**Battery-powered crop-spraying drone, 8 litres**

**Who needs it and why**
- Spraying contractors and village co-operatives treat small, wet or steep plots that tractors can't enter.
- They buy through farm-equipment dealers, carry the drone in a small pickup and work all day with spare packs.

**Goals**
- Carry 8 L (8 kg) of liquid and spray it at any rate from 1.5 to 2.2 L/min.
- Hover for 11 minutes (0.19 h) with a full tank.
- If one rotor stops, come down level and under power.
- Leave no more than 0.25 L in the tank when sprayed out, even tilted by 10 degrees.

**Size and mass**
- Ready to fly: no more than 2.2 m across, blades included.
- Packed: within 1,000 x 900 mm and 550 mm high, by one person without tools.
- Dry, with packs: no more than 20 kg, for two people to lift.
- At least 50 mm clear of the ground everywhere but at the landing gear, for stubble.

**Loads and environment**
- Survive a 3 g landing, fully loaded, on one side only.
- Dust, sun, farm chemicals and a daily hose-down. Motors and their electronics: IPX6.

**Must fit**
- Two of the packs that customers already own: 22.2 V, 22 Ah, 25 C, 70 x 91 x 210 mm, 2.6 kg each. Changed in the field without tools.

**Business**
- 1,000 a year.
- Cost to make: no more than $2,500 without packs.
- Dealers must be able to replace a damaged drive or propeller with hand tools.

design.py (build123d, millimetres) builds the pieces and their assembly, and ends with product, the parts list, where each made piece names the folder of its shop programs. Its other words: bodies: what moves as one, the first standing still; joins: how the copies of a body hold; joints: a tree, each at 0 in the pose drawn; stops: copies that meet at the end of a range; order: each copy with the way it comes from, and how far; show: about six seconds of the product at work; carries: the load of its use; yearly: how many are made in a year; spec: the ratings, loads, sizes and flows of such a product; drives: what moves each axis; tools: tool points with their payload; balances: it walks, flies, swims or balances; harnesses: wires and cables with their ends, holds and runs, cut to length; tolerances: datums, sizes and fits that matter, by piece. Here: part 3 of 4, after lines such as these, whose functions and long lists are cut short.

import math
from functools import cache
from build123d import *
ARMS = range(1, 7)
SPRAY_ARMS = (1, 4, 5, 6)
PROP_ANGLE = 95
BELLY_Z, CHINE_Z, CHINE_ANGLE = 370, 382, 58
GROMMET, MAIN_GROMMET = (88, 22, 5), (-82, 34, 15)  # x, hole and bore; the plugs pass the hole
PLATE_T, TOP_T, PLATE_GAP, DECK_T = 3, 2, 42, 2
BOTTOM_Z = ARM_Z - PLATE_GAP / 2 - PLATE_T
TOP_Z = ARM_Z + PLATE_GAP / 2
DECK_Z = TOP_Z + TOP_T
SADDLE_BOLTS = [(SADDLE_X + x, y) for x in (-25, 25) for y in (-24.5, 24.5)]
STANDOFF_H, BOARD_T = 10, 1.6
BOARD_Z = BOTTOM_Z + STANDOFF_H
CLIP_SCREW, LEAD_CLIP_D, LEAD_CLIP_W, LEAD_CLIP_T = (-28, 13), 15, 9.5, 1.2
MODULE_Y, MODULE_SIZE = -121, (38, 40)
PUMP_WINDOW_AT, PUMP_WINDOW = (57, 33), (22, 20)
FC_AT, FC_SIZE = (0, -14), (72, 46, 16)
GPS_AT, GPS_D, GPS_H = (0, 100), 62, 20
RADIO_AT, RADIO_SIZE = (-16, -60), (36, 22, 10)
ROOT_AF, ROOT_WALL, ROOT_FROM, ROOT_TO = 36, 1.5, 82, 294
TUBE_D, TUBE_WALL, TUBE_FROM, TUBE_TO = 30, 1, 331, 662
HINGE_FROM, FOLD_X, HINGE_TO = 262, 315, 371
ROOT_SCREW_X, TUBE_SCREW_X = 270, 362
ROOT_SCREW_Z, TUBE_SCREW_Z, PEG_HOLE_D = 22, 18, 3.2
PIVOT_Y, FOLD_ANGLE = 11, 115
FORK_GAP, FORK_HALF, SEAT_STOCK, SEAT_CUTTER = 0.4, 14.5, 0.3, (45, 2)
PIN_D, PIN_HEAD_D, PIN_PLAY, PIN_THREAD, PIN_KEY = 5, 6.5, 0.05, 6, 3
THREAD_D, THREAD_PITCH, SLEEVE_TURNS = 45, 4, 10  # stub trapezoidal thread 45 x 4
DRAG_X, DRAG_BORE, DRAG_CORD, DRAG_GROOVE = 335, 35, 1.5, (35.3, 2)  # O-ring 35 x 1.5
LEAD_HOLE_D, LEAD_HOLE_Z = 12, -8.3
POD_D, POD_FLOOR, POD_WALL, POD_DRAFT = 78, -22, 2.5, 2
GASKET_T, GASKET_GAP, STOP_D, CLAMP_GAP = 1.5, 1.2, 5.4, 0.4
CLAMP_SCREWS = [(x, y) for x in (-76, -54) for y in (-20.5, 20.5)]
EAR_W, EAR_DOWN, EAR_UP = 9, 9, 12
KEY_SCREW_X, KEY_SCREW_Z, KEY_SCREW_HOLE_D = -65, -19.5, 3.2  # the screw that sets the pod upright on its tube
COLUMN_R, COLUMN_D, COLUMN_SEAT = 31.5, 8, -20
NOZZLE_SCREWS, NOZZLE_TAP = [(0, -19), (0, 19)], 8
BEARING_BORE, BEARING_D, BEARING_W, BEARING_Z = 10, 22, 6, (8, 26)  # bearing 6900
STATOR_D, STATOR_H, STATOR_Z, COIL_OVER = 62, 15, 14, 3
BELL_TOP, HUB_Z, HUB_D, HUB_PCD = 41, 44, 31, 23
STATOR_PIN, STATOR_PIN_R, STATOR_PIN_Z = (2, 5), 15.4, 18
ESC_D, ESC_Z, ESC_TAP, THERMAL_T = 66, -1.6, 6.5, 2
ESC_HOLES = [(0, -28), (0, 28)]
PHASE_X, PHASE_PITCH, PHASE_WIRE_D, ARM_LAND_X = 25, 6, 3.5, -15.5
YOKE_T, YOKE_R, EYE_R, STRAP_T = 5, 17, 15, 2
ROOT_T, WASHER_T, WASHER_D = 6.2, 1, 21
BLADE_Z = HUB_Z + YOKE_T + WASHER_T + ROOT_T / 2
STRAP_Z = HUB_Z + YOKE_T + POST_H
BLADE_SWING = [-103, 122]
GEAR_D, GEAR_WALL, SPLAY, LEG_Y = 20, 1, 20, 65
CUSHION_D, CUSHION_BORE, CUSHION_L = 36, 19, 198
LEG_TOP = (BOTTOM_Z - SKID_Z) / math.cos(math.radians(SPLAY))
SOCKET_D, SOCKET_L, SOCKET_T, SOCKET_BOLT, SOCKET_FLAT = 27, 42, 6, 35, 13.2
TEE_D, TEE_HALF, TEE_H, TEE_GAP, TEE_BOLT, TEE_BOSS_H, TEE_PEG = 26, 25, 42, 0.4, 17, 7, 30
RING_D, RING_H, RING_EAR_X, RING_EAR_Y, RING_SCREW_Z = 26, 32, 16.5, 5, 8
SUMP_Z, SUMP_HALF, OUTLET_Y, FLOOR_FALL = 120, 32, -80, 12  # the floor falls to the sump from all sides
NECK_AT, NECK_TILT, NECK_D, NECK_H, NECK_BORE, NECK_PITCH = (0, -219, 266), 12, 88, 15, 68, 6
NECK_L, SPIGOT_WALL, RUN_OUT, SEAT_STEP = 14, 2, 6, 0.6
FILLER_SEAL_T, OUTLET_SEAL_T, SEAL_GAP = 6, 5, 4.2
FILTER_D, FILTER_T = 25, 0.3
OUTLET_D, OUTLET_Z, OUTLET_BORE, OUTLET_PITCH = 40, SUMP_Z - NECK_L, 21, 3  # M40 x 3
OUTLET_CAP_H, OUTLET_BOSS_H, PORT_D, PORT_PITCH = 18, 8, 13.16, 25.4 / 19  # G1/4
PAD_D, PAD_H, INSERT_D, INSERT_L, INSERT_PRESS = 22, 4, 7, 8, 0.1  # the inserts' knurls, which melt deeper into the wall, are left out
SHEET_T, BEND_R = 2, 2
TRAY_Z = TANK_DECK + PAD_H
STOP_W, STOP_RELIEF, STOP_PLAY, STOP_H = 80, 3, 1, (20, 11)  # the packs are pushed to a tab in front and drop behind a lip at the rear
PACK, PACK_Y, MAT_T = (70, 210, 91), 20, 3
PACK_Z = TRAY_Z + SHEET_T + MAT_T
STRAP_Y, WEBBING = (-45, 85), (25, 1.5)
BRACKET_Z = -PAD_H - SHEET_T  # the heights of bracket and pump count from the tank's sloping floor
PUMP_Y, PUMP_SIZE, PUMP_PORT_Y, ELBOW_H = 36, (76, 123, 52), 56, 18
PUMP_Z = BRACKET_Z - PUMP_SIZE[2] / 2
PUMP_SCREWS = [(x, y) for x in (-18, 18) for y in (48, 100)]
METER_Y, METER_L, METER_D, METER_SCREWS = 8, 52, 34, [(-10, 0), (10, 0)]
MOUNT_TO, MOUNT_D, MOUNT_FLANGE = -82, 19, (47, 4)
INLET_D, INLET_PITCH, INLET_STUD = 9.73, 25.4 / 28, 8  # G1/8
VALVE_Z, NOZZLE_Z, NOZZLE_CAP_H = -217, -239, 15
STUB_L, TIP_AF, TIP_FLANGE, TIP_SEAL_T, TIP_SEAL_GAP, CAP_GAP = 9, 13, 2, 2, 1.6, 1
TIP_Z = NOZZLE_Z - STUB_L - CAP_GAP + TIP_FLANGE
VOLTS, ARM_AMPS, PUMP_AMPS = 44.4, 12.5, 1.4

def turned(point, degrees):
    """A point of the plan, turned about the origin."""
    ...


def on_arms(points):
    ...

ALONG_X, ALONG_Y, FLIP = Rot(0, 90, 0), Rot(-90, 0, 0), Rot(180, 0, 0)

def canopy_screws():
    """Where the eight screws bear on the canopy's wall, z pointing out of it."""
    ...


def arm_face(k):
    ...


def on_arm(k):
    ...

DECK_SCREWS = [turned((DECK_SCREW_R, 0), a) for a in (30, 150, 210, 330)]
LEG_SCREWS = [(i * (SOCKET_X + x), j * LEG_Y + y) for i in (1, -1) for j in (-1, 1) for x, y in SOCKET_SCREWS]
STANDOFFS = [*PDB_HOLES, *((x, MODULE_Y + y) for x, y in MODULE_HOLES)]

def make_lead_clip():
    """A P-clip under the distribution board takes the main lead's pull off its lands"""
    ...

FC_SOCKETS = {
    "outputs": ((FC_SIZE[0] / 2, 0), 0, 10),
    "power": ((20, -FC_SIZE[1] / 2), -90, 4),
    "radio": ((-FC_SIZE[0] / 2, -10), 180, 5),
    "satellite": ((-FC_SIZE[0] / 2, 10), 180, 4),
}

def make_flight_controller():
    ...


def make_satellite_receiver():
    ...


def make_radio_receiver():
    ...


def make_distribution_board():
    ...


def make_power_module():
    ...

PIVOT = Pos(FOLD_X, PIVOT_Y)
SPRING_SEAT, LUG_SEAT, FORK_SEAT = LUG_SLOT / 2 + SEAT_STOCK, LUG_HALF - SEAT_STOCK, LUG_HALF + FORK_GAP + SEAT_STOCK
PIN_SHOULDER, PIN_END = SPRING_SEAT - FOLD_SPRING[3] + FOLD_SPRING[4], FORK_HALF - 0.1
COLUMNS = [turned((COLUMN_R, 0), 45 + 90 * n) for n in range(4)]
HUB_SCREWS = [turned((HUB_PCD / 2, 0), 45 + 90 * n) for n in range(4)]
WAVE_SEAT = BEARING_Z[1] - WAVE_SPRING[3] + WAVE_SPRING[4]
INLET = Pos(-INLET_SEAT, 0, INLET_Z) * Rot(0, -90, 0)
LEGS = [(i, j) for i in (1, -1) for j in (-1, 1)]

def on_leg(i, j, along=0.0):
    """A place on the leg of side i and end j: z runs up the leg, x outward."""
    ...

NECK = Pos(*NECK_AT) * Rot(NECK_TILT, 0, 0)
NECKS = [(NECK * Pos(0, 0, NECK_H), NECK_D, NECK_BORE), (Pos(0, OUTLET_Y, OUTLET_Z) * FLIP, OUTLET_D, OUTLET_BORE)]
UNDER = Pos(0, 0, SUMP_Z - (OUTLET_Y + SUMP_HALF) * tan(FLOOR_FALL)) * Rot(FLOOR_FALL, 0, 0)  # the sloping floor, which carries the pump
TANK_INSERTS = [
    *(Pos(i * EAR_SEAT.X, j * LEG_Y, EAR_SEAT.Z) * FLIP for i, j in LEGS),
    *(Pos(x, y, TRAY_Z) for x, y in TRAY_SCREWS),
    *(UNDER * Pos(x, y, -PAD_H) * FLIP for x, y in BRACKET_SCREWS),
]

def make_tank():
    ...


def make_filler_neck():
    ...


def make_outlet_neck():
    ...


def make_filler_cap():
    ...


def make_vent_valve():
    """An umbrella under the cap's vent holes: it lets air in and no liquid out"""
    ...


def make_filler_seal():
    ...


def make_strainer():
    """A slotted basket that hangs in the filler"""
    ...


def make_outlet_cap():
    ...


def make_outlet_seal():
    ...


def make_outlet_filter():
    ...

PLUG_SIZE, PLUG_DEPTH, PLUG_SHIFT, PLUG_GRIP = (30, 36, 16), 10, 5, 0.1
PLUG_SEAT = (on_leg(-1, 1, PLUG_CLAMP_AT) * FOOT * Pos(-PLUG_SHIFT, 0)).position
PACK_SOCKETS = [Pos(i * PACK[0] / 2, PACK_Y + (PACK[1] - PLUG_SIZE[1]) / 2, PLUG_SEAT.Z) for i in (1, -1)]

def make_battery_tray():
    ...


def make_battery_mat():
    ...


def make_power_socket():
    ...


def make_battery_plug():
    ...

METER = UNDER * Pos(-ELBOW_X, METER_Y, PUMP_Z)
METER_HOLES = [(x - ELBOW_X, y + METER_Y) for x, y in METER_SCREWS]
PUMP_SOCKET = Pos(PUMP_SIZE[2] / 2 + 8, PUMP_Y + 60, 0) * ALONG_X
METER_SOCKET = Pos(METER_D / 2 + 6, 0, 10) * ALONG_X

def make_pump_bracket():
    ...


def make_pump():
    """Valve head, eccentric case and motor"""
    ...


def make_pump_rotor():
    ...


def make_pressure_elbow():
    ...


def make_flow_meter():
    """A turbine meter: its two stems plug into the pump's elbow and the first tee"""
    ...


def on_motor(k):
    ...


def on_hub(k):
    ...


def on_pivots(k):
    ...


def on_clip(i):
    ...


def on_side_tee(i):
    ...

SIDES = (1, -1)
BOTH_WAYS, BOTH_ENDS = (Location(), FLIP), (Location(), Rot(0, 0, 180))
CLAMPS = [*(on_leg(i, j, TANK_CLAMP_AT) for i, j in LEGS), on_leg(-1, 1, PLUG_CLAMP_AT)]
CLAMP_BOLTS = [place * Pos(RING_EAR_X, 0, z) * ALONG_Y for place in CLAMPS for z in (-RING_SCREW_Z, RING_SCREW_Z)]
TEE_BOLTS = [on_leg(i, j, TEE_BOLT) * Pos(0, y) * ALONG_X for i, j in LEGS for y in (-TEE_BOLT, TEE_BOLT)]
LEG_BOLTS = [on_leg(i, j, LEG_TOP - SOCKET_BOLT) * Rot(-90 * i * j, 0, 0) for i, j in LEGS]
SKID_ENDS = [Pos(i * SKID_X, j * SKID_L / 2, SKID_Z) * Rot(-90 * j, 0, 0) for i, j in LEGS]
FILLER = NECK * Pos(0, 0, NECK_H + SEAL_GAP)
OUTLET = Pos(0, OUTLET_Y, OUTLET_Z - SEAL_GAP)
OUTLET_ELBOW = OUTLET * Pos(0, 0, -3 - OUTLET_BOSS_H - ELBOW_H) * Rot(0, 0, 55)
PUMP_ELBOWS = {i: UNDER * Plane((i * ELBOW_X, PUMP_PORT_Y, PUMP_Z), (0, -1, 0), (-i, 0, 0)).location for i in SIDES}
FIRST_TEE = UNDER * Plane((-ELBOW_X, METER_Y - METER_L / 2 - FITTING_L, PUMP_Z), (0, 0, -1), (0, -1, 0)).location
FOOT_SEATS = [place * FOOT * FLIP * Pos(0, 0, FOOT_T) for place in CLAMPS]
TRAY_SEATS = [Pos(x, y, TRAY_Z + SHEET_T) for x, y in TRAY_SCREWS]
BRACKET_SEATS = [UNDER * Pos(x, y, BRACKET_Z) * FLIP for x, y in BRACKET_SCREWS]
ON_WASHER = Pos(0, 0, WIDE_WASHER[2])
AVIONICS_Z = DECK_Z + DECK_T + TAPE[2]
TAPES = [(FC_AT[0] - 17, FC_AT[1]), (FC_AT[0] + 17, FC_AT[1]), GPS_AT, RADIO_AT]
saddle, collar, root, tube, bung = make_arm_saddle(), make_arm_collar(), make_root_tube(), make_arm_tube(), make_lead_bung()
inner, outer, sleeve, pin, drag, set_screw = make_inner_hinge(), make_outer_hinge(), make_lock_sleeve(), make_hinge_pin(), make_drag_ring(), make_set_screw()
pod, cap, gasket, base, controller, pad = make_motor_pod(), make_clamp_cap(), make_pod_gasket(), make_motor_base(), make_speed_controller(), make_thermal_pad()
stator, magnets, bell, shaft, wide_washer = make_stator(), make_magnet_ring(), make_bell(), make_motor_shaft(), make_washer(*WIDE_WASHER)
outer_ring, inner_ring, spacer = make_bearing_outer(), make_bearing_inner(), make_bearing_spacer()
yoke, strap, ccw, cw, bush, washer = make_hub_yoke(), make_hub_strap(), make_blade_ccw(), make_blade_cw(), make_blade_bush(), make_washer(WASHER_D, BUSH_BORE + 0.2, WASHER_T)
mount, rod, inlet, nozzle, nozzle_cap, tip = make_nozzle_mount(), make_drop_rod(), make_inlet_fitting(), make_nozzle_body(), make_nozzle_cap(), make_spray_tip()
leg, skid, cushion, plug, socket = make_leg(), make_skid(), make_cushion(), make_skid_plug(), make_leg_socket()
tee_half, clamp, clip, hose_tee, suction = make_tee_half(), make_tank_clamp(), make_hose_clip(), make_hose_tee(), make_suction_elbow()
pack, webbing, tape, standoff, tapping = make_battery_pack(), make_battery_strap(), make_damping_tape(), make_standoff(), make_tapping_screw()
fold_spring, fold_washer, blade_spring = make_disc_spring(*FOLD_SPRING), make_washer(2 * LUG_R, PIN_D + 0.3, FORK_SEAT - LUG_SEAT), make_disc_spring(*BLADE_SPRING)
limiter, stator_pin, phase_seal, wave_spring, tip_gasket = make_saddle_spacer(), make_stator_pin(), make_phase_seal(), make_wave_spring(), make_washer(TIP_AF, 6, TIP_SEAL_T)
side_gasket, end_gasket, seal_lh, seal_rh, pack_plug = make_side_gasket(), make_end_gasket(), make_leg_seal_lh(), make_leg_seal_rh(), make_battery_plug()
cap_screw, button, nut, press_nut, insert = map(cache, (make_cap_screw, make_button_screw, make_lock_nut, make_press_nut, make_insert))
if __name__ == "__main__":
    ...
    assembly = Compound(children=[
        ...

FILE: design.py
        *[Pos(x, y, BOTTOM_Z + PLATE_T) * limiter for x, y in on_arms(SADDLE_BOLTS)],  # Saddle spacer
        *[Pos(x, y, DECK_Z) * cap_screw(4, 50) for x, y in on_arms(SADDLE_BOLTS)],  # Saddle screw
        *[Pos(x, y, BOTTOM_Z) * FLIP * press_nut(4) for x, y in on_arms(SADDLE_BOLTS)],  # Saddle nut
        *[Pos(x, y, DECK_Z + DECK_T) * button(3, 6) for x, y in DECK_SCREWS],  # Deck screw
        *[Pos(x, y, TOP_Z) * FLIP * press_nut(3) for x, y in DECK_SCREWS],  # Deck nut
        *[Pos(x, y, BOTTOM_Z) * standoff for x, y in STANDOFFS],  # Standoff
        *[Pos(x, y, BOARD_Z + BOARD_T) * button(3, 6) for x, y in STANDOFFS],  # Board screw
        Pos(0, 0, BOARD_Z) * make_distribution_board(),  # Distribution board-1
        Pos(CLIP_SCREW[0], 0, BOARD_Z) * make_lead_clip(),  # Lead clip-1
        Pos(*CLIP_SCREW, BOARD_Z - 2 * LEAD_CLIP_T) * FLIP * button(3, 10),  # Clip screw-1
        Pos(*CLIP_SCREW, BOARD_Z + BOARD_T) * nut(3),  # Clip nut-1
        Pos(0, MODULE_Y, BOARD_Z) * make_power_module(),  # Power module-1
        *[Pos(x, y, DECK_Z + DECK_T) * tape for x, y in TAPES],  # Damping tape
        Pos(*FC_AT, AVIONICS_Z) * make_flight_controller(),  # Flight controller-1
        Pos(*GPS_AT, AVIONICS_Z) * make_satellite_receiver(),  # Satellite receiver-1
        Pos(*RADIO_AT, AVIONICS_Z) * make_radio_receiver(),  # Radio receiver-1
        *[on_arm(k) * root for k in ARMS],  # Root tube
        *[on_arm(k) * Pos(arm_face(k), 0) * ALONG_X * collar for k in ARMS],  # Arm collar
        *[on_arm(k) * inner for k in ARMS],  # Inner hinge
        *[on_arm(k) * way * Pos(ROOT_SCREW_X, 0, ROOT_SCREW_Z) * button(3, 6) for k in ARMS for way in BOTH_WAYS],  # Root screw
        *[on_arm(k) * PIVOT * pin for k in ARMS],  # Hinge pin
        *[on_arm(k) * PIVOT * Pos(0, 0, SPRING_SEAT) * FLIP * fold_spring for k in ARMS],  # Fold spring
        *[on_arm(k) * PIVOT * Pos(0, 0, LUG_SEAT) * fold_washer for k in ARMS],  # Friction washer
        *[on_arm(k) * outer for k in ARMS],  # Outer hinge
        *[on_arm(k) * way * Pos(TUBE_SCREW_X, 0, TUBE_SCREW_Z) * set_screw for k in ARMS for way in BOTH_WAYS],  # Tube screw
        *[on_arm(k) * Pos(DRAG_X, 0) * ALONG_X * drag for k in ARMS],  # Drag ring
        *[on_arm(k) * sleeve for k in ARMS],  # Lock sleeve
        *[on_arm(k) * tube for k in ARMS],  # Arm tube
        *[on_arm(k) * Pos(TUBE_TO, 0) * ALONG_X * bung for k in ARMS],  # Lead bung
        *[on_motor(k) * pod for k in ARMS],  # Motor pod
        *[on_motor(k) * Pos(KEY_SCREW_X, 0, KEY_SCREW_Z) * FLIP * button(3, 6) for k in ARMS],  # Key screw
        *[on_motor(k) * cap for k in ARMS],  # Clamp cap
        *[on_motor(k) * Pos(x, y, EAR_UP) * cap_screw(3, 20) for k in ARMS for x, y in CLAMP_SCREWS],  # Clamp screw
        *[on_motor(k) * Pos(0, 0, -(GASKET_GAP + GASKET_T) / 2) * gasket for k in ARMS],  # Pod gasket
        *[on_motor(k) * base for k in ARMS],  # Motor base
        *[on_motor(k) * Pos(x, y, COLUMN_SEAT) * FLIP * button(3, 25) for k in ARMS for x, y in COLUMNS],  # Pod screw
        *[on_motor(k) * Pos(0, 0, (ESC_Z - THERMAL_T) / 2) * pad for k in ARMS],  # Thermal pad
        *[on_motor(k) * Pos(0, 0, ESC_Z) * FLIP * controller for k in ARMS],  # Speed controller

        *[on_motor(k) * Pos(x, y, ESC_Z - BOARD_T) * FLIP * button(3, 6) for k in ARMS for x, y in ESC_HOLES],  # Controller screw
        *[on_motor(k) * Pos(0, 0, STATOR_Z) * stator for k in ARMS],  # Stator
        *[on_motor(k) * Pos(STATOR_PIN_R, 0, STATOR_PIN_Z) * ALONG_X * stator_pin for k in ARMS],  # Stator pin
        *[on_motor(k) * phase_seal for k in ARMS],  # Phase seal
        *[on_motor(k) * Pos(0, 0, WAVE_SEAT) * wave_spring for k in ARMS],  # Wave spring
        *[on_motor(k) * Pos(0, 0, z) * outer_ring for k in ARMS for z in BEARING_Z],  # Bearing outer ring
        *[on_motor(k) * Pos(0, 0, z) * inner_ring for k in ARMS for z in BEARING_Z],  # Bearing inner ring
        *[on_motor(k) * spacer for k in ARMS],  # Bearing spacer
        *[on_hub(k) * magnets for k in ARMS],  # Magnet ring
        *[on_hub(k) * bell for k in ARMS],  # Bell
        *[on_hub(k) * shaft for k in ARMS],  # Motor shaft
        *[on_hub(k) * Pos(0, 0, BEARING_Z[0] - 1) * wide_washer for k in ARMS],  # Shaft washer
        *[on_hub(k) * Pos(0, 0, BEARING_Z[0] - 1) * FLIP * button(4, 8) for k in ARMS],  # Shaft screw
        *[on_hub(k) * Pos(0, 0, HUB_Z) * yoke for k in ARMS],  # Hub yoke
        *[on_hub(k) * Pos(x, y, HUB_Z + YOKE_T) * button(3, 10) for k in ARMS for x, y in HUB_SCREWS],  # Hub screw
        *[on_hub(k) * Pos(0, 0, STRAP_Z) * strap for k in ARMS],  # Hub strap
        *[place * Pos(0, 0, BLADE_Z) * ccw for k in ARMS[::2] for place in on_pivots(k)],  # Blade CCW
        *[place * Pos(0, 0, BLADE_Z) * cw for k in ARMS[1::2] for place in on_pivots(k)],  # Blade CW
        *[place * Pos(0, 0, BLADE_Z) * bush for k in ARMS for place in on_pivots(k)],  # Blade bush
        *[place * Pos(0, 0, z) * washer for k in ARMS for z in (HUB_Z + YOKE_T, BLADE_Z + ROOT_T / 2) for place in on_pivots(k)],  # Blade washer
        *[place * Pos(0, 0, BLADE_Z + ROOT_T / 2 + WASHER_T) * blade_spring for k in ARMS for place in on_pivots(k)],  # Blade spring
        *[place * Pos(0, 0, STRAP_Z + STRAP_T) * button(4, 12) for k in ARMS for place in on_pivots(k)],  # Blade screw
        *[on_motor(k) * mount for k in SPRAY_ARMS],  # Nozzle mount
        *[on_motor(k) * Pos(x, y, POD_FLOOR - MOUNT_FLANGE[1]) * FLIP * cap_screw(3, 10) for k in SPRAY_ARMS for x, y in NOZZLE_SCREWS],  # Mount screw
        *[on_motor(k) * rod for k in SPRAY_ARMS],  # Drop rod
        *[on_motor(k) * INLET * inlet for k in SPRAY_ARMS],  # Inlet fitting
        *[on_motor(k) * nozzle for k in SPRAY_ARMS],  # Nozzle body
        *[on_motor(k) * Pos(0, 0, TIP_Z + (TIP_SEAL_GAP - TIP_SEAL_T) / 2) * tip_gasket for k in SPRAY_ARMS],  # Tip gasket
        *[Pos((on_motor(k) * Pos(0, 0, TIP_Z)).position) * tip for k in SPRAY_ARMS],  # Spray tip
        *[on_motor(k) * Pos(0, 0, NOZZLE_Z - CAP_GAP) * nozzle_cap for k in SPRAY_ARMS],  # Nozzle cap
        *[on_leg(i, j, LEG_TOP) * socket for i, j in LEGS],  # Leg socket
        *[Pos(x, y, BOTTOM_Z + PLATE_T) * cap_screw(4, 10) for x, y in LEG_SCREWS],  # Socket screw
        *[on_leg(i, j) * leg for i, j in LEGS],  # Leg
        *[place * Pos(0, 0, SOCKET_FLAT) * cap_screw(4, 35) for place in LEG_BOLTS],  # Leg bolt
        *[place * FLIP * Pos(0, 0, SOCKET_FLAT) * nut(4) for place in LEG_BOLTS],  # Leg nut
        *[on_leg(i, j) * Rot(0, 0, turn) * tee_half for i, j in LEGS for turn in (0, 180)],  # Tee half
        *[place * Pos(0, 0, TEE_BOSS_H) * cap_screw(4, 20) for place in TEE_BOLTS],  # Tee bolt
        *[place * FLIP * Pos(0, 0, TEE_BOSS_H) * nut(4) for place in TEE_BOLTS],  # Tee nut
        *[on_leg(i, 0) * skid for i in SIDES],  # Skid
        *[place * FLIP * cushion for place in SKID_ENDS],  # Cushion
        *[place * plug for place in SKID_ENDS],  # Skid plug
        *[place * clamp for place in CLAMPS],  # Tank clamp
        *[place * Pos(0, 0, RING_EAR_Y) * cap_screw(3, 16) for place in CLAMP_BOLTS],  # Ring bolt
        *[place * FLIP * Pos(0, 0, RING_EAR_Y) * Rot(0, 0, 30) * nut(3) for place in CLAMP_BOLTS],  # Ring nut
        *[place * wide_washer for place in (*FOOT_SEATS, *TRAY_SEATS, *BRACKET_SEATS)],  # Wide washer
        *[place * ON_WASHER * cap_screw(4, 12) for place in FOOT_SEATS],  # Foot screw
        *[on_clip(i) * clip for i in SIDES],  # Hose clip
        Location() * make_tank(),  # Tank-1
        NECKS[0][0] * make_filler_neck(),  # Filler neck-1
        NECKS[1][0] * make_outlet_neck(),  # Outlet neck-1
        *[place * insert(4, INSERT_L, INSERT_D) for place in TANK_INSERTS],  # Tank insert
        NECK * Pos(0, 0, NECK_H) * make_strainer(),  # Strainer-1
        FILLER * Pos(0, 0, -(SEAL_GAP + FILLER_SEAL_T) / 2) * make_filler_seal(),  # Filler seal-1
        FILLER * make_filler_cap(),  # Filler cap-1
        FILLER * make_vent_valve(),  # Vent valve-1
        Pos(0, OUTLET_Y, OUTLET_Z - FILTER_T) * make_outlet_filter(),  # Outlet filter-1
        OUTLET * Pos(0, 0, (SEAL_GAP - OUTLET_SEAL_T) / 2) * make_outlet_seal(),  # Outlet seal-1
        OUTLET * FLIP * make_outlet_cap(),  # Outlet cap-1
        *[place * suction for place in (OUTLET_ELBOW, PUMP_ELBOWS[1])],  # Suction elbow
        PUMP_ELBOWS[-1] * make_pressure_elbow(),  # Pressure elbow-1
        UNDER * Pos(0, 0, BRACKET_Z) * make_pump_bracket(),  # Pump bracket-1
        *[place * ON_WASHER * button(4, 10) for place in BRACKET_SEATS],  # Bracket screw
        UNDER * Pos(0, 0, PUMP_Z) * make_pump(),  # Pump-1
        UNDER * Pos(0, PUMP_Y, PUMP_Z) * make_pump_rotor(),  # Pump rotor-1
        *[UNDER * Pos(x, y, BRACKET_Z + SHEET_T) * button(4, 8) for x, y in PUMP_SCREWS],  # Pump screw
        METER * make_flow_meter(),  # Flow meter-1
        *[UNDER * Pos(x, y, BRACKET_Z + SHEET_T) * button(3, 8) for x, y in METER_HOLES],  # Meter screw
        *[place * hose_tee for place in (on_side_tee(1), on_side_tee(-1), FIRST_TEE)],  # Hose tee
        Pos(0, 0, TRAY_Z) * make_battery_tray(),  # Battery tray-1
        *[place * ON_WASHER * button(4, 10) for place in TRAY_SEATS],  # Tray screw
        Pos(0, PACK_Y, TRAY_Z + SHEET_T) * make_battery_mat(),  # Battery mat-1
        *[Pos(i * PACK[0] / 2, PACK_Y, PACK_Z) * pack for i in SIDES],  # Battery pack
        *[Pos(0, y) * webbing for y in STRAP_Y],  # Battery strap
        Pos(PLUG_SEAT) * make_power_socket(),  # Power socket-1
        Pos(PLUG_SEAT) * make_battery_plug(),  # Battery plug-1
        *[place * pack_plug for place in PACK_SOCKETS],  # Pack plug
    ])


# ---------------------------------------------------------------- pieces and joins

ABOVE, BELOW = [0, 0, 1], [0, 0, -1]
BLACK, NYLON, BLUE = "black plastic", "#38393b plastic", "#1c55d0 plastic"
COATED, GUNMETAL = "#232426 paint", "#38393b paint"  # on tubes, sheet and the hub yoke the coat is black anodising
STEEL = "blackened steel"


def point(place, *at):
    return list((place * Pos(*at)).position) if at else list(place.position)


def toward(place, *way):
    return list((place * Pos(*way)).position - place.position)


def some(piece, count, lot=1):
    """The names of the lot-th set of so many copies."""
    return [f"{piece}-{count * (lot - 1) + n + 1}" for n in range(count)]


def blades(k):
    return some("Blade CCW" if k % 2 else "Blade CW", 2, (k + 1) // 2)


def thread(male, d, pitch, start, end):
    return {"male": male, "d": d, "pitch": pitch, "from": list(start), "to": list(end)}


MADE = {
    "Canopy": ("ASA", BLUE),
    "Lower shell": ("ASA", BLUE),
    "Bottom plate": ("aluminium 6061-T6", COATED),
    "Top plate": ("aluminium 6061-T6", COATED),
    "Deck": ("phenolic laminate", BLACK),
    "Arm saddle": ("PA6-GF30", BLACK),
    "Saddle spacer": ("aluminium 6061-T6", "aluminium"),
    "Distribution board": ("FR4", "green plastic"),
    "Power module": ("FR4", "green plastic"),
    "Speed controller": ("FR4", "green plastic"),
    "Root tube": ("aluminium 6061-T6", COATED),
    "Arm collar": ("rubber EPDM", "black rubber"),
    "Inner hinge": ("aluminium A380", GUNMETAL),  # metal, since the knuckle is small enough to lie under the sleeve
    "Outer hinge": ("aluminium A380", GUNMETAL),
    "Hinge pin": ("stainless steel 303", "stainless steel"),
    "Lock sleeve": ("PA6-GF30", NYLON),
    "Arm tube": ("aluminium 7075-T6", COATED),
    "Lead bung": ("rubber EPDM", "black rubber"),
    "Motor pod": ("aluminium A380", COATED),
    "Clamp cap": ("aluminium A380", COATED),
    "Pod gasket": ("rubber EPDM", "black rubber"),
    "Motor base": ("aluminium A380", COATED),
    "Thermal pad": ("silicone", "grey rubber"),  # soft, ceramic-filled gap sheet with one adhesive face
    "Phase seal": ("rubber EPDM", "black rubber"),
    "Bearing spacer": ("stainless steel 304", "stainless steel"),
    "Bell": ("aluminium A380", COATED),
    "Motor shaft": ("stainless steel 420", "stainless steel"),
    "Hub yoke": ("aluminium 7075-T6", COATED),
    "Hub strap": ("aluminium 6061-T6", COATED),
    "Blade CCW": ("PA6-GF30", NYLON),
    "Blade CW": ("PA6-GF30", NYLON),
    "Nozzle mount": ("PA6-GF30", BLACK),
    "Drop rod": ("stainless steel 316", COATED),
    "Leg socket": ("aluminium A380", COATED),
    "Leg": ("aluminium 7075-T6", COATED),
    "Skid": ("aluminium 7075-T6", COATED),
    "Tee half": ("PA6-GF30", BLACK),
    "Cushion": ("foam", "black rubber"),
    "Skid plug": ("rubber EPDM", "black rubber"),
    "Tank clamp": ("PA6-GF30", BLACK),
    "Hose clip": ("rubber EPDM", "black rubber"),
    "Tank": ("HDPE", "white plastic"),
    "Filler neck": ("HDPE", "white plastic"),
    "Outlet neck": ("HDPE", "white plastic"),
    "Strainer": ("PP", "white plastic"),
    "Filler seal": ("foam", "black rubber"),  # closed-cell EPDM foam
    "Filler cap": ("PP", BLACK),
    "Outlet seal": ("rubber EPDM", "black rubber"),
    "Outlet cap": ("PP", BLACK),
    "Pump bracket": ("aluminium 5052-H32", COATED),
    "Battery tray": ("aluminium 5052-H32", COATED),
    "Battery mat": ("foam", "black rubber"),
}
STANDARD = {
    "ISO7380 M3x6": ["Canopy screw", "Board screw", "Root screw", "Deck screw", "Controller screw", "Key screw"],
    "ISO7380 M3x8": ["Meter screw"],
    "ISO7380 M3x10": ["Clip screw", "Hub screw"],
    "ISO7380 M3x25": ["Pod screw"],
    "ISO7380 M4x8": ["Shaft screw", "Pump screw"],
    "ISO7380 M4x10": ["Bracket screw", "Tray screw"],
    "ISO7380 M4x12": ["Blade screw"],
    "ISO4762 M3x10": ["Mount screw"],
    "ISO4762 M3x16": ["Ring bolt"],
    "ISO4762 M3x20": ["Clamp screw"],
    "ISO4762 M4x10": ["Socket screw"],
    "ISO4762 M4x12": ["Foot screw"],
    "ISO4762 M4x20": ["Tee bolt"],
    "ISO4762 M4x35": ["Leg bolt"],
    "ISO4762 M4x50": ["Saddle screw"],
    "ISO4026 M3x5": ["Tube screw"],
    "TAPPING 2.9x13": ["Shell screw"],
    "ISO10511 M3": ["Ring nut", "Clip nut"],
    "ISO10511 M4": ["Leg nut", "Tee nut"],
    "CLINCH M3": ["Deck nut"],
    "CLINCH M4": ["Saddle nut"],
    "STANDOFF M3x10": ["Standoff"],
    "INSERT M3x4": ["Canopy insert"],
    "ORING 35x1.5": ["Drag ring"],
    "BEARING 6900": ["Bearing outer ring", "Bearing inner ring"],  # with two rubber seals and C3 clearance
}
MOTOR = "frameless outrunner motor 6215, 180 rpm/V, 48 V 2000 W"
PUMP = "diaphragm pump with brushless motor and controller, 48 V 60 W, 5 L/min, 3.5 bar, IP67"
CONNECTOR = "anti-spark battery connector 100 V 180 A, 300 A peak"
WASHER = ("large washer ISO 7093 M4", "stainless steel 304", "stainless steel", 1)
BOUGHT = {
    "Stator": (MOTOR, "copper", "copper", 190),
    "Magnet ring": (MOTOR, "mild steel S235", COATED, 95),
    "Shaft washer": WASHER,
    "Wide washer": WASHER,
    "Tank insert": ("knurled heat-set insert M4, 7 x 8", "brass C360", "brass", 1.8),
    "Fold spring": ("disc spring 15 x 5.2 x 0.7", "stainless spring steel 301", "stainless steel", 0.9),
    "Friction washer": ("laminate washer 5.3 x 15 x 1", "phenolic laminate", BLACK, 0.2),
    "Stator pin": ("spring pin ISO 8752, 2 x 5", "stainless spring steel 301", "stainless steel", 0.1),
    "Wave spring": ("bearing preload wave spring 21.7 x 17 x 0.3", "stainless spring steel 301", "stainless steel", 0.3),
    "Blade spring": ("disc spring DIN 2093 C 20", "stainless spring steel 301", "stainless steel", 0.9),
    "Blade bush": ("PTFE-lined plain bush 10 x 12 x 6", "phosphor bronze", "brass", 2),
    "Blade washer": ("PTFE-faced thrust washer 10 x 21 x 1", "stainless steel 304", "stainless steel", 1.9),
    "Grommet": ("slit rubber grommet 5 in a hole of 22", "rubber EPDM", "black rubber", 3),
    "Main grommet": ("slit rubber grommet 15 in a hole of 34", "rubber EPDM", "black rubber", 6),
    "Lead clip": ("nylon P-clip 15", "PA6", BLACK, 1),
    **dict.fromkeys(("Side gasket", "End gasket"), ("polyurethane foam gasket, laid in place", "foam", "black rubber", 0.1)),
    **dict.fromkeys(("Leg seal LH", "Leg seal RH"), ("polyurethane sealant, laid in place", "rubber", "black rubber", 0.7)),
    "Damping tape": ("double-sided damping foam 30 x 20 x 2", "foam", "grey rubber", 0.5),
    "Flight controller": ("flight controller 5 V 3 W, with gyroscopes, accelerometers and barometer", "aluminium 6061-T6", "dark grey paint", 90),
    "Satellite receiver": ("satellite receiver with compass, CAN, 5 V 0.5 W", "ABS", "white plastic", 30),
    "Radio receiver": ("radio receiver 2.4 GHz with two-way data link, SBUS and UART, 5 V 0.5 W", "ABS", BLACK, 15),
    "Inlet fitting": ("push-in elbow 45 degrees, 8 mm, G1/8", "acetal (POM)", BLACK, 11),
    "Nozzle body": ("nozzle holder with diaphragm anti-drip valve", "PA6", BLACK, 30),
    "Spray tip": ("flat-fan spray tip 110-015", "acetal (POM)", "#5fd81e plastic", 1),
    "Tip gasket": ("nozzle gasket 13 x 6 x 2", "rubber EPDM", "black rubber", 0.3),
    "Nozzle cap": ("nozzle cap M18 x 1.5", "PA6", "#5fd81e plastic", 5),
    "Vent valve": ("umbrella valve 14 mm", "silicone", "black rubber", 0.2),
    "Outlet filter": ("top-hat filter, 50 mesh", "stainless steel 316", "stainless steel", 4),
    "Suction elbow": ("push-in elbow 12 mm, G1/4", "acetal (POM)", BLACK, 24),
    "Pressure elbow": ("push-in elbow 8 mm, G1/4", "acetal (POM)", BLACK, 18),
    "Hose tee": ("push-in tee 8 mm", "acetal (POM)", BLACK, 11),
    "Pump": (PUMP, "PA6-GF30", BLACK, 300),
    "Pump rotor": (PUMP, "stainless steel 420", "stainless steel", 70),
    "Flow meter": ("turbine flow meter 0.3 to 6 L/min, 5 V 0.1 W", "acetal (POM)", BLACK, 40),
    "Battery pack": ("lithium-polymer battery, 6 cells, 22.2 V 22 Ah 25 C, with protection and thermistor, power socket and balance socket", "PVC", "#1b1b1d plastic", 2600),
    "Battery strap": ("hook-and-loop strap 25 x 600 with buckle", "fabric", "black rubber", 15),
    "Power socket": (CONNECTOR, "PA6", "#e0a818 plastic", 30),
    "Battery plug": (CONNECTOR, "PA6", "#e0a818 plastic", 24),
    "Pack plug": ("two-pole plug 100 V 180 A, 300 A peak", "PA6", "#e0a818 plastic", 24),
}
PUMP_W, PUMP_TOP = PUMP_SIZE[0] / 2, PUMP_SIZE[2] / 2
# The pipe threads go in with sealing tape, which is left out
THREADS = {
    "Hinge pin": [thread(True, PIN_D, 0.8, (0, 0, PIN_END), (0, 0, PIN_END - PIN_THREAD))],
    "Inner hinge": [thread(False, PIN_D, 0.8, (FOLD_X, PIVOT_Y, FORK_HALF), (FOLD_X, PIVOT_Y, FORK_SEAT))],
    "Tank insert": [thread(False, 4, 0.7, (0, 0, 0), (0, 0, -INSERT_L))],
    "Outlet neck": [thread(True, OUTLET_D, OUTLET_PITCH, (0, 0, 0), (0, 0, -NECK_L))],
    "Outlet cap": [thread(False, OUTLET_D, OUTLET_PITCH, (0, 0, 3 - OUTLET_CAP_H), (0, 0, -RUN_OUT)), thread(False, PORT_D, PORT_PITCH, (0, 0, 3 + OUTLET_BOSS_H), (0, 0, 0))],
    "Suction elbow": [thread(True, PORT_D, PORT_PITCH, (0, 0, ELBOW_H), (0, 0, ELBOW_H + 8))],
    "Pressure elbow": [thread(True, PORT_D, PORT_PITCH, (0, 0, ELBOW_H), (0, 0, ELBOW_H + 8))],
    "Pump": [*(thread(False, PORT_D, PORT_PITCH, (i * PUMP_W, PUMP_PORT_Y, 0), (i * (PUMP_W - 10), PUMP_PORT_Y, 0)) for i in SIDES),
             *(thread(False, 4, 0.7, (x, y, PUMP_TOP), (x, y, PUMP_TOP - 8)) for x, y in PUMP_SCREWS)],
    "Flow meter": [thread(False, 3, 0.5, (x, y, PUMP_TOP), (x, y, PUMP_TOP - 8)) for x, y in METER_SCREWS],
    "Power socket": [thread(False, 4, 0.7, (-PLUG_SHIFT, 0, 0), (-PLUG_SHIFT, 0, 8))],
    "Inlet fitting": [thread(True, INLET_D, INLET_PITCH, (0, 0, 0), (0, 0, -INLET_STUD))],
    "Nozzle body": [thread(True, 18, 1.5, (0, 0, NOZZLE_Z), (0, 0, NOZZLE_Z - STUB_L))],
    "Nozzle cap": [thread(False, 18, 1.5, (0, 0, 0), (0, 0, -STUB_L))],
}


def pieces():
    listed = {name: {"folder": name.lower().replace(" ", "_"), "material": material, "finish": finish} for name, (material, finish) in MADE.items()}
    kinds = {"INSERT": {"material": "brass C360", "finish": "brass"}, "ORING": {"material": "rubber EPDM", "finish": "black rubber"}, "BEARING": {}}
    for size, names in STANDARD.items():
        listed |= {name: {"bought": size, **kinds.get(size.split()[0], {"material": "stainless steel 304", "finish": STEEL})} for name in names}
    listed |= {name: dict(zip(("bought", "material", "finish", "grams"), row)) for name, row in BOUGHT.items()}
    for name, threads in THREADS.items():
        listed[name]["threads"] = threads
    for name in ("Fold spring", "Blade spring", "Wave spring"):
        listed[name]["flexible"] = True
    return listed


LOCKED = {"Root screw": (2, "Inner hinge"), "Tube screw": (2, "Outer hinge"), "Clamp screw": (4, "Motor pod"), "Pod screw": (4, "Motor base"),
          "Controller screw": (2, "Motor base"), "Shaft screw": (1, "Motor shaft"), "Hub screw": (4, "Bell"), "Blade screw": (2, "Hub yoke"),
          "Key screw": (1, "Motor pod"), "Hinge pin": (1, "Inner hinge")}
GASKETS, LEG_SEALS = some("Side gasket", 4) + some("End gasket", 2), some("Leg seal LH", 2) + some("Leg seal RH", 2)


def locked_screws():
    return [
        *([name, f"{into}-{k}", "glue"] for k in ARMS for piece, (count, into) in LOCKED.items() for name in some(piece, count, k)),
        *([name, f"Motor pod-{k}", "glue"] for n, k in enumerate(SPRAY_ARMS, 1) for name in some("Mount screw", 2, n)),
        *([name, f"Leg socket-{n}", "glue"] for n in range(1, 5) for name in some("Socket screw", 3, n)),
        *([name, nut, "glue"] for piece, into, count in (("Saddle screw", "Saddle nut", 24), ("Deck screw", "Deck nut", 4), ("Board screw", "Standoff", 8))
          for name, nut in zip(some(piece, count), some(into, count))),
        *([name, insert, "glue"] for n, piece in enumerate(("Foot screw", "Tray screw", "Bracket screw"), 1) for name, insert in zip(some(piece, 4), some("Tank insert", 4, n))),
        *([name, "Pump-1", "glue"] for name in some("Pump screw", 4)),
        ["Foot screw-5", "Power socket-1", "glue"],
    ]


def joins():
    listed = [
        *locked_screws(),
        *([name, "Bottom plate-1", "press"] for name in some("Saddle nut", 24) + some("Standoff", 8)),
        *([name, "Top plate-1", "press"] for name in some("Deck nut", 4)),
        *([name, "Lower shell-1", "press"] for name in some("Canopy insert", 8)),  # knurled, and set with heat
        *([name, "Tank-1", "press"] for name in some("Tank insert", 12)),  # knurled, and set with heat
        *([name, "Deck-1", "glue"] for name in some("Damping tape", 4)),
        *([name, unit, "glue"] for name, unit in zip(some("Damping tape", 4), ["Flight controller-1", "Flight controller-1", "Satellite receiver-1", "Radio receiver-1"])),
        *([name, "Canopy-1", "glue"] for name in GASKETS),
        *([name, "Lower shell-1", "glue"] for name in LEG_SEALS),
        *([f"Pack plug-{n}", f"Battery pack-{n}", "press"] for n in (1, 2)),  # held by its sprung contacts
        *([name, "Tank-1", "weld"] for name in ("Filler neck-1", "Outlet neck-1")),  # spin-welded; the half millimetre that melts is left out
        ["Filler seal-1", "Filler cap-1", "snap"],
        ["Outlet seal-1", "Outlet cap-1", "snap"],
        ["Vent valve-1", "Filler cap-1", "snap"],
        ["Battery mat-1", "Battery tray-1", "glue"],
        *([strap, held, "tie"] for strap in some("Battery strap", 2) for held in ["Battery tray-1", *some("Battery pack", 2)]),  # closed by hook and loop
        *([name, "Flow meter-1", "press"] for name in ("Hose tee-3", "Pressure elbow-1")),  # a toothed collet grips each stem
    ]
    for n in (1, 2):
        listed += [[name, f"Skid-{n}", "press"] for name in some("Cushion", 2, n) + some("Skid plug", 2, n)]
        listed += [[f"Hose clip-{n}", f"Leg-{2 * n - 1}", "press"], [f"Hose tee-{n}", f"Hose clip-{n}", "press"]]
    for k in ARMS:
        pairs = [("Inner hinge", "Root tube", "glue"), ("Outer hinge", "Arm tube", "glue"), ("Arm collar", "Root tube", "press"),
                 ("Lead bung", "Arm tube", "press"), ("Stator", "Motor base", "glue"), ("Magnet ring", "Bell", "glue"), ("Motor shaft", "Bell", "press"),
                 ("Thermal pad", "Motor base", "glue"), ("Stator pin", "Motor base", "press"), ("Phase seal", "Motor base", "press"), ("Lead bung", "Motor pod", "press")]
        listed += [[f"{a}-{k}", f"{b}-{k}", how] for a, b, how in pairs]
        listed += [[f"Bearing outer ring-{2 * k - 1}", f"Motor base-{k}", "press"], [f"Bearing inner ring-{2 * k}", f"Motor shaft-{k}", "press"]]
        listed += [[name, blade, "press"] for name, blade in zip(some("Blade bush", 2, k), blades(k))]
    for n in range(1, 5):
        listed += [[f"Drop rod-{n}", f"Nozzle mount-{n}", "glue"], [f"Nozzle body-{n}", f"Drop rod-{n}", "glue"]]
    return listed


# ---------------------------------------------------------------- motion

ARM_BODY = {"Outer hinge": 1, "Tube screw": 2, "Drag ring": 1, "Arm tube": 1, "Lead bung": 1, "Motor pod": 1, "Clamp cap": 1, "Clamp screw": 4, "Pod gasket": 1, "Motor base": 1,
            "Pod screw": 4, "Thermal pad": 1, "Speed controller": 1, "Controller screw": 2, "Stator": 1, "Bearing outer ring": 2,
            "Key screw": 1, "Stator pin": 1, "Phase seal": 1, "Wave spring": 1}
NOZZLE_SET = {"Nozzle mount": 1, "Mount screw": 2, "Drop rod": 1, "Inlet fitting": 1, "Nozzle body": 1, "Tip gasket": 1, "Spray tip": 1, "Nozzle cap": 1}
ROTOR_BODY = {"Bell": 1, "Magnet ring": 1, "Motor shaft": 1, "Bearing inner ring": 2, "Bearing spacer": 1, "Shaft washer": 1, "Shaft screw": 1, "Hub yoke": 1, "Hub screw": 4,
              "Hub strap": 1, "Blade washer": 4, "Blade spring": 2, "Blade screw": 2}
UNLOCKED = 360 * SLEEVE_TURNS


def copies(counts, lot):
    return [name for piece, count in counts.items() for name in some(piece, count, lot)]


def bodies():
    listed = {"frame": ["Bottom plate-1"], "pump rotor": ["Pump rotor-1"], "filler cap": ["Filler cap-1", "Filler seal-1", "Vent valve-1"]}
    for k in ARMS:
        listed[f"arm {k}"] = copies(ARM_BODY, k) + (copies(NOZZLE_SET, SPRAY_ARMS.index(k) + 1) if k in SPRAY_ARMS else [])
        listed[f"sleeve {k}"] = [f"Lock sleeve-{k}"]
        listed[f"rotor {k}"] = copies(ROTOR_BODY, k)
        listed |= {f"blade {k}{side}": list(pair) for side, pair in zip("ab", zip(blades(k), some("Blade bush", 2, k)))}
    return listed


def stowed(k):
    """Arm k ready to fold: its sleeve run back, its blades side by side along the tube."""
    return {f"sleeve {k}": UNLOCKED, f"rotor {k}": 90 - PROP_ANGLE, f"blade {k}a": 90, f"blade {k}b": -90}


def joints():
    listed = []
    for k in ARMS:
        second, third = k % 6 + 1, (k + 1) % 6 + 1
        swing = BLADE_SWING if k % 2 else [-angle for angle in reversed(BLADE_SWING)]
        # The arms fold one behind the other.
        room = {**stowed(third), **stowed(second), **stowed(k), f"fold {third}": 80, f"fold {second}": 105}
        listed += [
            # Spread, the sleeve clamps the two halves face to face; folded, the spring on the pin keeps the arm by friction.
            {"name": f"fold {k}", "type": "hinge", "on": "frame", "moves": f"arm {k}", "at": point(on_arm(k) * PIVOT), "axis": ABOVE, "range": [0, FOLD_ANGLE],
             "after": room, "holds_by": [f"Fold spring-{k}", f"Outer hinge-{k}"]},
            # The sleeve leaves its thread after four and a half turns and slides the rest, captive on the arm
            {"name": f"sleeve {k}", "type": "screw", "on": f"arm {k}", "moves": f"sleeve {k}", "at": point(on_arm(k), FOLD_X, 0, 0), "axis": toward(on_arm(k), 1, 0, 0),
             "pitch": THREAD_PITCH, "range": [0, UNLOCKED], "comes_out": True},
            {"name": f"rotor {k}", "type": "hinge", "on": f"arm {k}", "moves": f"rotor {k}", "at": point(on_motor(k), 0, 0, STATOR_Z + STATOR_H / 2), "axis": ABOVE},
            *({"name": f"blade {k}{side}", "type": "hinge", "on": f"rotor {k}", "moves": f"blade {k}{side}", "at": point(place, 0, 0, BLADE_Z), "axis": ABOVE,
               "range": swing, "holds_by": [washer, blade]} for side, place, blade, washer in zip("ab", on_pivots(k), blades(k), some("Blade washer", 4, k)[2:])),
        ]
    return [
        *listed,
        {"name": "pump", "type": "hinge", "on": "frame", "moves": "pump rotor", "at": point(UNDER, 0, PUMP_Y + 80, PUMP_Z), "axis": toward(UNDER, 0, 1, 0)},
        {"name": "filler cap", "type": "screw", "on": "frame", "moves": "filler cap", "at": point(FILLER), "axis": toward(NECK, 0, 0, 1), "pitch": NECK_PITCH,
         "range": [0, 900], "comes_out": True},
    ]


def show():
    def spin(turns):
        return {f"rotor {k}": (360 if k % 2 else -360) * turns + 90 - PROP_ANGLE for k in ARMS}
    ready = {name: value for k in ARMS for name, value in stowed(k).items() if "rotor" not in name}
    return [
        {"move": {**spin(5), "pump": 1800}, "seconds": 3, "steady": True},
        {"move": ready, "seconds": 1},
        {"move": {f"fold {k}": FOLD_ANGLE for k in ARMS}, "seconds": 1.3},
        {"move": {f"fold {k}": 0 for k in ARMS}, "seconds": 1.2},
        {"move": dict.fromkeys(ready, 0), "seconds": 1},
    ]


# ---------------------------------------------------------------- order of assembly


def put(names, way=None, travel=30):
    return {"put": [names] if isinstance(names, str) else names, **({"from": way, "travel": travel} if way else {})}


def put_each(names, places, travel=30):
    """Copies that each come along their own z."""
    return [put(name, toward(place, 0, 0, 1), travel) for name, place in zip(names, places)]


def group(name, *steps):
    return {"group": name, "steps": list(steps)}


def gear_steps(n, i):
    up, down, out, inward = (toward(on_leg(i, 0), *way) for way in ((0, 0, 1), (0, 0, -1), (1, 0, 0), (-1, 0, 0)))
    halves, rings = some("Tee half", 4, n), [2 * n - 1, 2 * n] + [5] * (n == 2)
    return [
        group(f"gear {n}", put(f"Skid-{n}"), put(some("Leg", 2, n), up), put(halves[::2], out), put(halves[1::2], inward),
              put(some("Tee bolt", 4, n), out), put(some("Tee nut", 4, n), inward),
              *put_each(some("Cushion", 2, n), SKID_ENDS, CUSHION_L + 10), *put_each(some("Skid plug", 2, n), SKID_ENDS),
              *(step for m in rings for step in (put(f"Tank clamp-{m}", up, 180), put(some("Ring bolt", 2, m), [0, i, 0], 20), put(some("Ring nut", 2, m), [0, -i, 0], 20))),
              put(f"Hose clip-{n}", up, 70), put(f"Hose tee-{n}", up)),
        put(f"@gear {n}", down, 60),
        *put_each(some("Leg bolt", 2, n), LEG_BOLTS, 40),
        *put_each(some("Leg nut", 2, n), [place * FLIP for place in LEG_BOLTS], 15),
    ]


def tank_steps():
    neck, into, up, down, ahead = (toward(place, *way) for place, way in ((NECK, ABOVE), (NECK, BELOW), (UNDER, ABOVE), (UNDER, BELOW), (UNDER, (0, -1, 0))))
    washers = some("Wide washer", 13)
    return [
        {"put": ["Power socket-1"], "path": [[0, 0, 3], [0, 120, 0]]},
        put(washers[4], BELOW, 12),
        put("Foot screw-5", BELOW, 15),
        group("pump set", put(["Pump-1", "Pump rotor-1"]), put("Suction elbow-2", [1, 0, 0]), put("Pressure elbow-1", [-1, 0, 0]), put("Flow meter-1", ahead), put("Hose tee-3", ahead),
              put("Pump bracket-1", up), put(some("Pump screw", 4) + some("Meter screw", 2), up)),
        group("vented cap", put("Filler cap-1"), put("Vent valve-1", into), put("Filler seal-1", into)),
        group("drain cap", put("Outlet cap-1"), put("Outlet seal-1", ABOVE)),
        group("tank", put("Tank-1"), put("Filler neck-1", neck), put("Outlet neck-1", BELOW),
              *put_each(some("Tank insert", 12), TANK_INSERTS, 10), put("Battery tray-1", ABOVE), put(washers[5:9], ABOVE), put(some("Tray screw", 4), ABOVE),
              put("Battery mat-1", ABOVE), put("Outlet filter-1", BELOW, 40), put("@drain cap", BELOW),
              put("Suction elbow-1", BELOW), put("@pump set", down), put(washers[9:], down), put(some("Bracket screw", 4), down),
              put("Strainer-1", neck, 50), put("@vented cap", neck) | {"lead": NECK_PITCH, "at": point(FILLER)}),
        {"put": ["@tank"], "path": [[0, 0, 1], [0, -320, 0]]},
        put(washers[:4], BELOW, 12),
        put(some("Foot screw", 4), BELOW, 15),
    ]


def arm_steps(k):
    out, inward = toward(on_arm(k), 1, 0, 0), toward(on_arm(k), -1, 0, 0)
    lower, upper = zip(some("Bearing outer ring", 2, k), some("Bearing inner ring", 2, k))
    screwed_on = {"put": [f"Lock sleeve-{k}"], "path": [toward(on_arm(k), x, 0, 0) for x in (SLEEVE_TURNS * THREAD_PITCH, 340)], "lead": THREAD_PITCH, "at": point(on_arm(k))}
    return [
        group(f"bell {k}", put(f"Bell-{k}"), put(f"Motor shaft-{k}", ABOVE, 45), put(list(upper), BELOW), put(f"Magnet ring-{k}", BELOW, 35), put(f"Bearing spacer-{k}", BELOW)),
        group(f"motor {k}", put(f"Motor base-{k}"), put(list(lower), BELOW), put(f"Stator pin-{k}", out), put([f"Wave spring-{k}", f"Phase seal-{k}"], ABOVE), put(f"Stator-{k}", ABOVE),
              put(f"@bell {k}", ABOVE, 40), put(f"Shaft washer-{k}", BELOW), put(f"Shaft screw-{k}", BELOW), put(f"Thermal pad-{k}", BELOW), put(f"Speed controller-{k}", BELOW),
              put(some("Controller screw", 2, k), BELOW)),
        # The drive is closed and tried with its lead, and is changed as a unit.
        group(f"drive {k}", put(f"Motor pod-{k}"), put(f"Lead bung-{k}", inward, 60), put(f"Pod gasket-{k}", ABOVE), put(f"@motor {k}", ABOVE), put(some("Pod screw", 4, k), BELOW)),
        group(f"knuckle {k}", put(f"Outer hinge-{k}"), put([f"Fold spring-{k}", f"Friction washer-{k}"], inward)),
        group(f"boom {k}", put(f"Root tube-{k}"), put(f"Arm collar-{k}", inward, 100), put(f"Inner hinge-{k}", out, 45), *put_each(some("Root screw", 2, k), BOTH_WAYS),
              put(f"@knuckle {k}", out), put(f"Hinge pin-{k}", BELOW, 40), put(f"Drag ring-{k}", out, 45), put(f"Arm tube-{k}", out, 50), *put_each(some("Tube screw", 2, k), BOTH_WAYS),
              screwed_on, put(f"@drive {k}", out, 60), put(f"Key screw-{k}", BELOW), put(f"Clamp cap-{k}", ABOVE), put(some("Clamp screw", 4, k), ABOVE)),
        put(f"@boom {k}", ABOVE, 60),
    ]


def nozzle_steps(n, k):
    return [
        group(f"nozzle {n}", put(f"Nozzle mount-{n}"), put(f"Drop rod-{n}", BELOW, 45), put(f"Inlet fitting-{n}", toward(on_motor(k) * INLET, 0, 0, 1), 15),
              put(f"Nozzle body-{n}", BELOW), put(f"Tip gasket-{n}", BELOW), put(f"Spray tip-{n}", BELOW), put(f"Nozzle cap-{n}", BELOW)),
        put(f"@nozzle {n}", BELOW),
        put(some("Mount screw", 2, n), BELOW, 15),
    ]


def propeller_steps(k):
    washers = some("Blade washer", 4, k)
    stack = (washers[:2], f"@bushed blade {k}a", f"@bushed blade {k}b", washers[2:], some("Blade spring", 2, k), f"Hub strap-{k}", some("Blade screw", 2, k))
    return [
        *(group(f"bushed blade {k}{side}", put(blade), put(bush, ABOVE)) for side, blade, bush in zip("ab", blades(k), some("Blade bush", 2, k))),
        group(f"propeller {k}", put(f"Hub yoke-{k}"), *(put(names, ABOVE) for names in stack)),
        put(f"@propeller {k}", ABOVE),
        put(some("Hub screw", 4, k), ABOVE),
    ]

def order():
    return [
        group("floor", put("Bottom plate-1"), put(some("Saddle nut", 24) + some("Standoff", 8), BELOW)),
        group("roof", put("Top plate-1"), put(some("Deck nut", 4), BELOW)),
        put("Lower shell-1"),
        *put_each(some("Canopy insert", 8), [place.location for place in canopy_screws()], 12),
        put(["Grommet-1", "Main grommet-1"], BELOW, 12),
        *put_each(some("Leg socket", 4), [on_leg(i, j) for i, j in LEGS], 80),
        put("@floor", ABOVE, 60),
        put(some("Socket screw", 12) + some("Shell screw", 4), ABOVE),
        {"put": LEG_SEALS, "in_place": "poured"},
        # The main lead is soldered on and clipped at the bench.
        group("wired board", put("Distribution board-1"), put("Lead clip-1", BELOW), put("Clip screw-1", BELOW), put("Clip nut-1", ABOVE)),
        put("@wired board", ABOVE),
        put("Power module-1", ABOVE),
        put(some("Board screw", 8), ABOVE),
        *gear_steps(1, 1),
        *gear_steps(2, -1),
        *tank_steps(),
        put(some("Arm saddle", 6), ABOVE, 50),
        put(some("Saddle spacer", 24), ABOVE, 50),
        *(step for k in ARMS for step in arm_steps(k)),
        put(some("Arm saddle", 6, 2), ABOVE),
        put("@roof", ABOVE),
        put(some("Saddle screw", 24), ABOVE, 60),
        put("Deck-1", ABOVE),
        put(some("Deck screw", 4) + some("Damping tape", 4), ABOVE),
        put(["Flight controller-1", "Satellite receiver-1", "Radio receiver-1"], ABOVE),
        *(step for n, k in enumerate(SPRAY_ARMS, 1) for step in nozzle_steps(n, k)),
        group("sealed canopy", put("Canopy-1"), {"put": GASKETS, "in_place": "poured"}),
        put("@sealed canopy", ABOVE, 90),
        *put_each(some("Canopy screw", 8), [place.location for place in canopy_screws()], 12),
        *(step for k in ARMS for step in propeller_steps(k)),
        *({"put": [name], "path": [[0, 0, TRAY_Z + STOP_H[1] + 0.5 - PACK_Z], [0, 300, 0]]} for name in some("Battery pack", 2)),
        {"put": some("Battery strap", 2), "in_place": "threaded"},
        put([*some("Pack plug", 2), "Battery plug-1"], [0, 1, 0]),
    ]


# ---------------------------------------------------------------- wiring and hoses
# 44.4 V: two 6-cell packs, each plugged to the series lead, through the anti-spark connector to the distribution board;
#   76 A in hover with a full tank, 271 A for seconds. No fuse lies in the way to the rotors: each pack has its own protection.
#   Six speed controllers, 12.5 A each, held to 45 A by their shunts: arm leads (XT60, 12 AWG), then motor leads to the stators.
#   Pump with its own controller, 1.4 A, fused at 5 A: pump lead, plugged at the pump. Power module, fused at 2 A: module feed.
# 12 V and 3.3 V: made on each speed controller for its gate drivers and processor; back EMF against a star point tells the rotor's angle.
# 5 V, 0.8 A: from the power module to the flight controller, which feeds both receivers and the flow meter.
# Throttle for rotors and pump, and the flow pulses: output lead, distribution board, then arm and pump leads.
#   Each speed controller answers on its throttle wire (bidirectional DShot) with its current and temperature;
#   by the summed current the flight controller gauges the packs and corrects the compass.
# The radio's data link brings the route, and tells the pilot battery, flow, fix and arming.
# Stopping: the radio's motor stop ends the throttle pulses; the battery connector isolates everything.

PDB, FC = "Distribution board-1", "Flight controller-1"
HOVER_AMPS = 6 * ARM_AMPS + PUMP_AMPS
HOSE_TIES = [(235, ROOT_AF, "Root tube"), *((x, TUBE_D, "Arm tube") for x in (415, 500, 585))]
THIN = "AWG26"


def end(copy, by, place, at, out, row=None, **words):
    return {"on": copy, "by": by, "at": point(place, *at), "out": toward(place, *out), **({"row": toward(place, *row)} if row else {}), **words}


def hold(place, at, along, **words):
    return {"at": point(place, *at), "along": toward(place, *along), **words}


def fc_end(name):
    at, turn, pins = FC_SOCKETS[name]
    return end(FC, f"JST GH {pins}", Pos(*FC_AT, AVIONICS_Z + FC_SIZE[2] / 2) * Pos(*at) * Rot(0, 0, turn), (0, 0, 0), (1, 0, 0), (0, 1, 0))


def pin_to_pin(nets, colours):
    return [[net, f"a.{n}", f"b.{n}", f"{THIN} {colour}", 0.4 if colour in ("red", "black") else 0.01] for n, (net, colour) in enumerate(zip(nets, colours), 1)]


def arm_leads(k):
    arm, esc, boom = on_arm(k), f"Speed controller-{k}", f"@boom {k}"
    # The slack that the fold takes lies in three loose turns inside the tubes, clear of the knuckle.
    fork, quarters = ROOT_FROM + 14, 12
    turns = [point(arm, fork + (TUBE_TO - fork) * n / quarters, *turned((0, -9), -90 * n)) for n in range(1, quarters)]
    return [
        {"name": f"Arm lead {k}", "after": f"@drive {k}",
         "ends": {"power": {"board": PDB, "ref": f"J1{k}", "out": toward(arm, 1, 0, 0), "after": boom, "fitted_in_place": True, "keyed": "faces its own arm"},
                  "signal": {"board": PDB, "ref": f"J2{k}", "out": toward(arm, 1, 0, 0), "after": boom, "fitted_in_place": True, "keyed": "faces its own arm"},
                  "esc": {"board": esc, "ref": "J1", "out": toward(arm, -1, 0, 0), "after": esc}},
         "holds": {"fork": hold(arm, (fork, 0, -7), (1, 0, 0)), "bung": hold(arm, (TUBE_TO, 0, LEAD_HOLE_Z), (1, 0, 0), by=f"Lead bung-{k}")},
         "runs": [["power", 31, "fork"], {"via": ["signal", 55, "fork"], "cover": "twisted"},
                  {"via": ["fork", 596, *turns, "bung"], "cover": "braid"}, ["bung", 24, "esc"]],
         "wires": [["VBAT", "power.2", "esc.1", "AWG12 silicone red", ARM_AMPS], ["GND", "power.1", "esc.2", "AWG12 silicone black", ARM_AMPS],
                   [f"PWM{k}>PWM", "signal.1", "esc.3", f"{THIN} silicone white", 0.01], ["SGND", "signal.2", "esc.4", f"{THIN} silicone black", 0.01]]},
        {"name": f"Motor lead {k}", "after": f"Stator-{k}",
         "ends": {"esc": {"board": esc, "ref": "J2", "out": ABOVE, "after": esc},
                  "coils": end(f"Stator-{k}", "lead", on_motor(k), (PHASE_X, 0, STATOR_Z - COIL_OVER), BELOW, (0, -1, 0), pitch=PHASE_PITCH)},
         "runs": [["coils", 13.2, "esc"]],
         "wires": [[net, f"coils.{n}", f"esc.{n}", f"AWG14 silicone {colour}", 16] for n, (net, colour) in enumerate(zip("UVW", ("red", "yellow", "blue")), 1)]},
    ]


def battery_leads():
    seat, (_, length, h) = Pos(PLUG_SEAT), PLUG_SIZE
    packs = {side: end(f"Battery pack-{n}", "solder", place, (0, length, h / 2), (0, 1, 0), (1, 0, 0), pitch=12, drawn=f"Pack plug-{n}")
             for n, (side, place) in enumerate(zip(("right", "left"), PACK_SOCKETS), 1)}
    return [
        {"name": "Main lead", "after": "@wired board",
         "ends": {"board": {"board": PDB, "ref": "J1", "out": [-1, 0, 0], "after": PDB},
                  "socket": end("Power socket-1", "solder", seat, (0, -length / 2, h / 2), (0, -1, 0), (-1, 0, 0), pitch=12)},
         "holds": {"clip": hold(Location(), (CLIP_SCREW[0], 0, BOARD_Z - LEAD_CLIP_T - LEAD_CLIP_D / 2), (-1, 0, 0), by="Lead clip-1", after="Clip nut-1")},
         "runs": [["board", 29, "clip"], {"via": ["clip", 140, [MAIN_GROMMET[0], 0, BELLY_Z], "socket"], "cover": "braid"}],
         "wires": [["VBAT", "board.1", "socket.1", "AWG6 silicone red", HOVER_AMPS], ["GND", "board.2", "socket.2", "AWG6 silicone black", HOVER_AMPS]]},
        {"name": "Series lead",
         "ends": {"plug": end("Battery plug-1", "solder", seat, (0, length, h / 2), (0, 1, 0), (-1, 0, 0), pitch=12), **packs},
         "holds": {"fork": hold(PACK_SOCKETS[1], (-PACK[0] / 2, length + 40, h / 2), (1, 0, 0))},
         "runs": [["plug", 92, "fork", 58, "left"], ["fork", 130, "right"]],
         "wires": [[net, a, b, f"AWG6 silicone {colour}", HOVER_AMPS] for net, a, b, colour in
                   (("VBAT", "plug.1", "left.1", "red"), ("MIDDLE", "left.2", "right.1", "blue"), ("GND", "plug.2", "right.2", "black"))]},
    ]


def pump_lead():
    """The M12 and M8 plugs are wired to IEC 60947-5-2: supply on pin 1, 0 V on pin 3, signal on pin 4."""
    behind = GEAR_D / 2 + 2.4
    return {
        "name": "Pump lead", "after": "Foot screw-4",
        "ends": {"power": {"board": PDB, "ref": "J4", "keyed": "reaches only its own socket"}, "signal": {"board": PDB, "ref": "J5"},
                 "pump": end("Pump-1", "M12 4", UNDER * Pos(0, 0, PUMP_Z) * PUMP_SOCKET, (0, 0, 0), ABOVE, (0, 1, 0)),
                 "meter": end("Flow meter-1", "M8 3", METER * METER_SOCKET, (0, 0, 0), ABOVE, (0, 1, 0))},
        "holds": {"top": hold(Location(), (36, 20, 423), (2, 1, -1)),
                  **{f"tie {n}": hold(on_leg(1, 1, along), (0, behind, 0), BELOW, tie="Leg-2") for n, along in ((1, 305), (2, 185))},
                  "fork": hold(UNDER, (115, PUMP_Y + 56, PUMP_Z), (-1, 0, 0)), "tie 3": hold(UNDER, (28, 14, BRACKET_Z - 1.4), (0, -1, 0), tie="Pump bracket-1")},
        "runs": [["power", 30, "top"], ["signal", 23, "top"],
                 {"via": ["top", 230, [*PUMP_WINDOW_AT, BOTTOM_Z], [GROMMET[0], 0, BELLY_Z], [112, LEG_Y + behind, 325], "tie 1", 123, "tie 2", 115, "fork", 43, "pump"], "cover": "braid"},
                 {"via": ["fork", 135, "tie 3", 41, "meter"], "cover": "braid"}],
        "wires": [["VPUMP", "power.2", "pump.1", "AWG20 silicone red", PUMP_AMPS], ["GND", "power.1", "pump.3", "AWG20 silicone black", PUMP_AMPS],
                  ["PUMP", "signal.1", "pump.4", f"{THIN} white", 0.01], ["FLOW", "signal.2", "meter.4", f"{THIN} yellow", 0.01],
                  ["+5V", "signal.3", "meter.1", f"{THIN} red", 0.02], ["SGND", "signal.4", "meter.3", f"{THIN} black", 0.02]],
    }
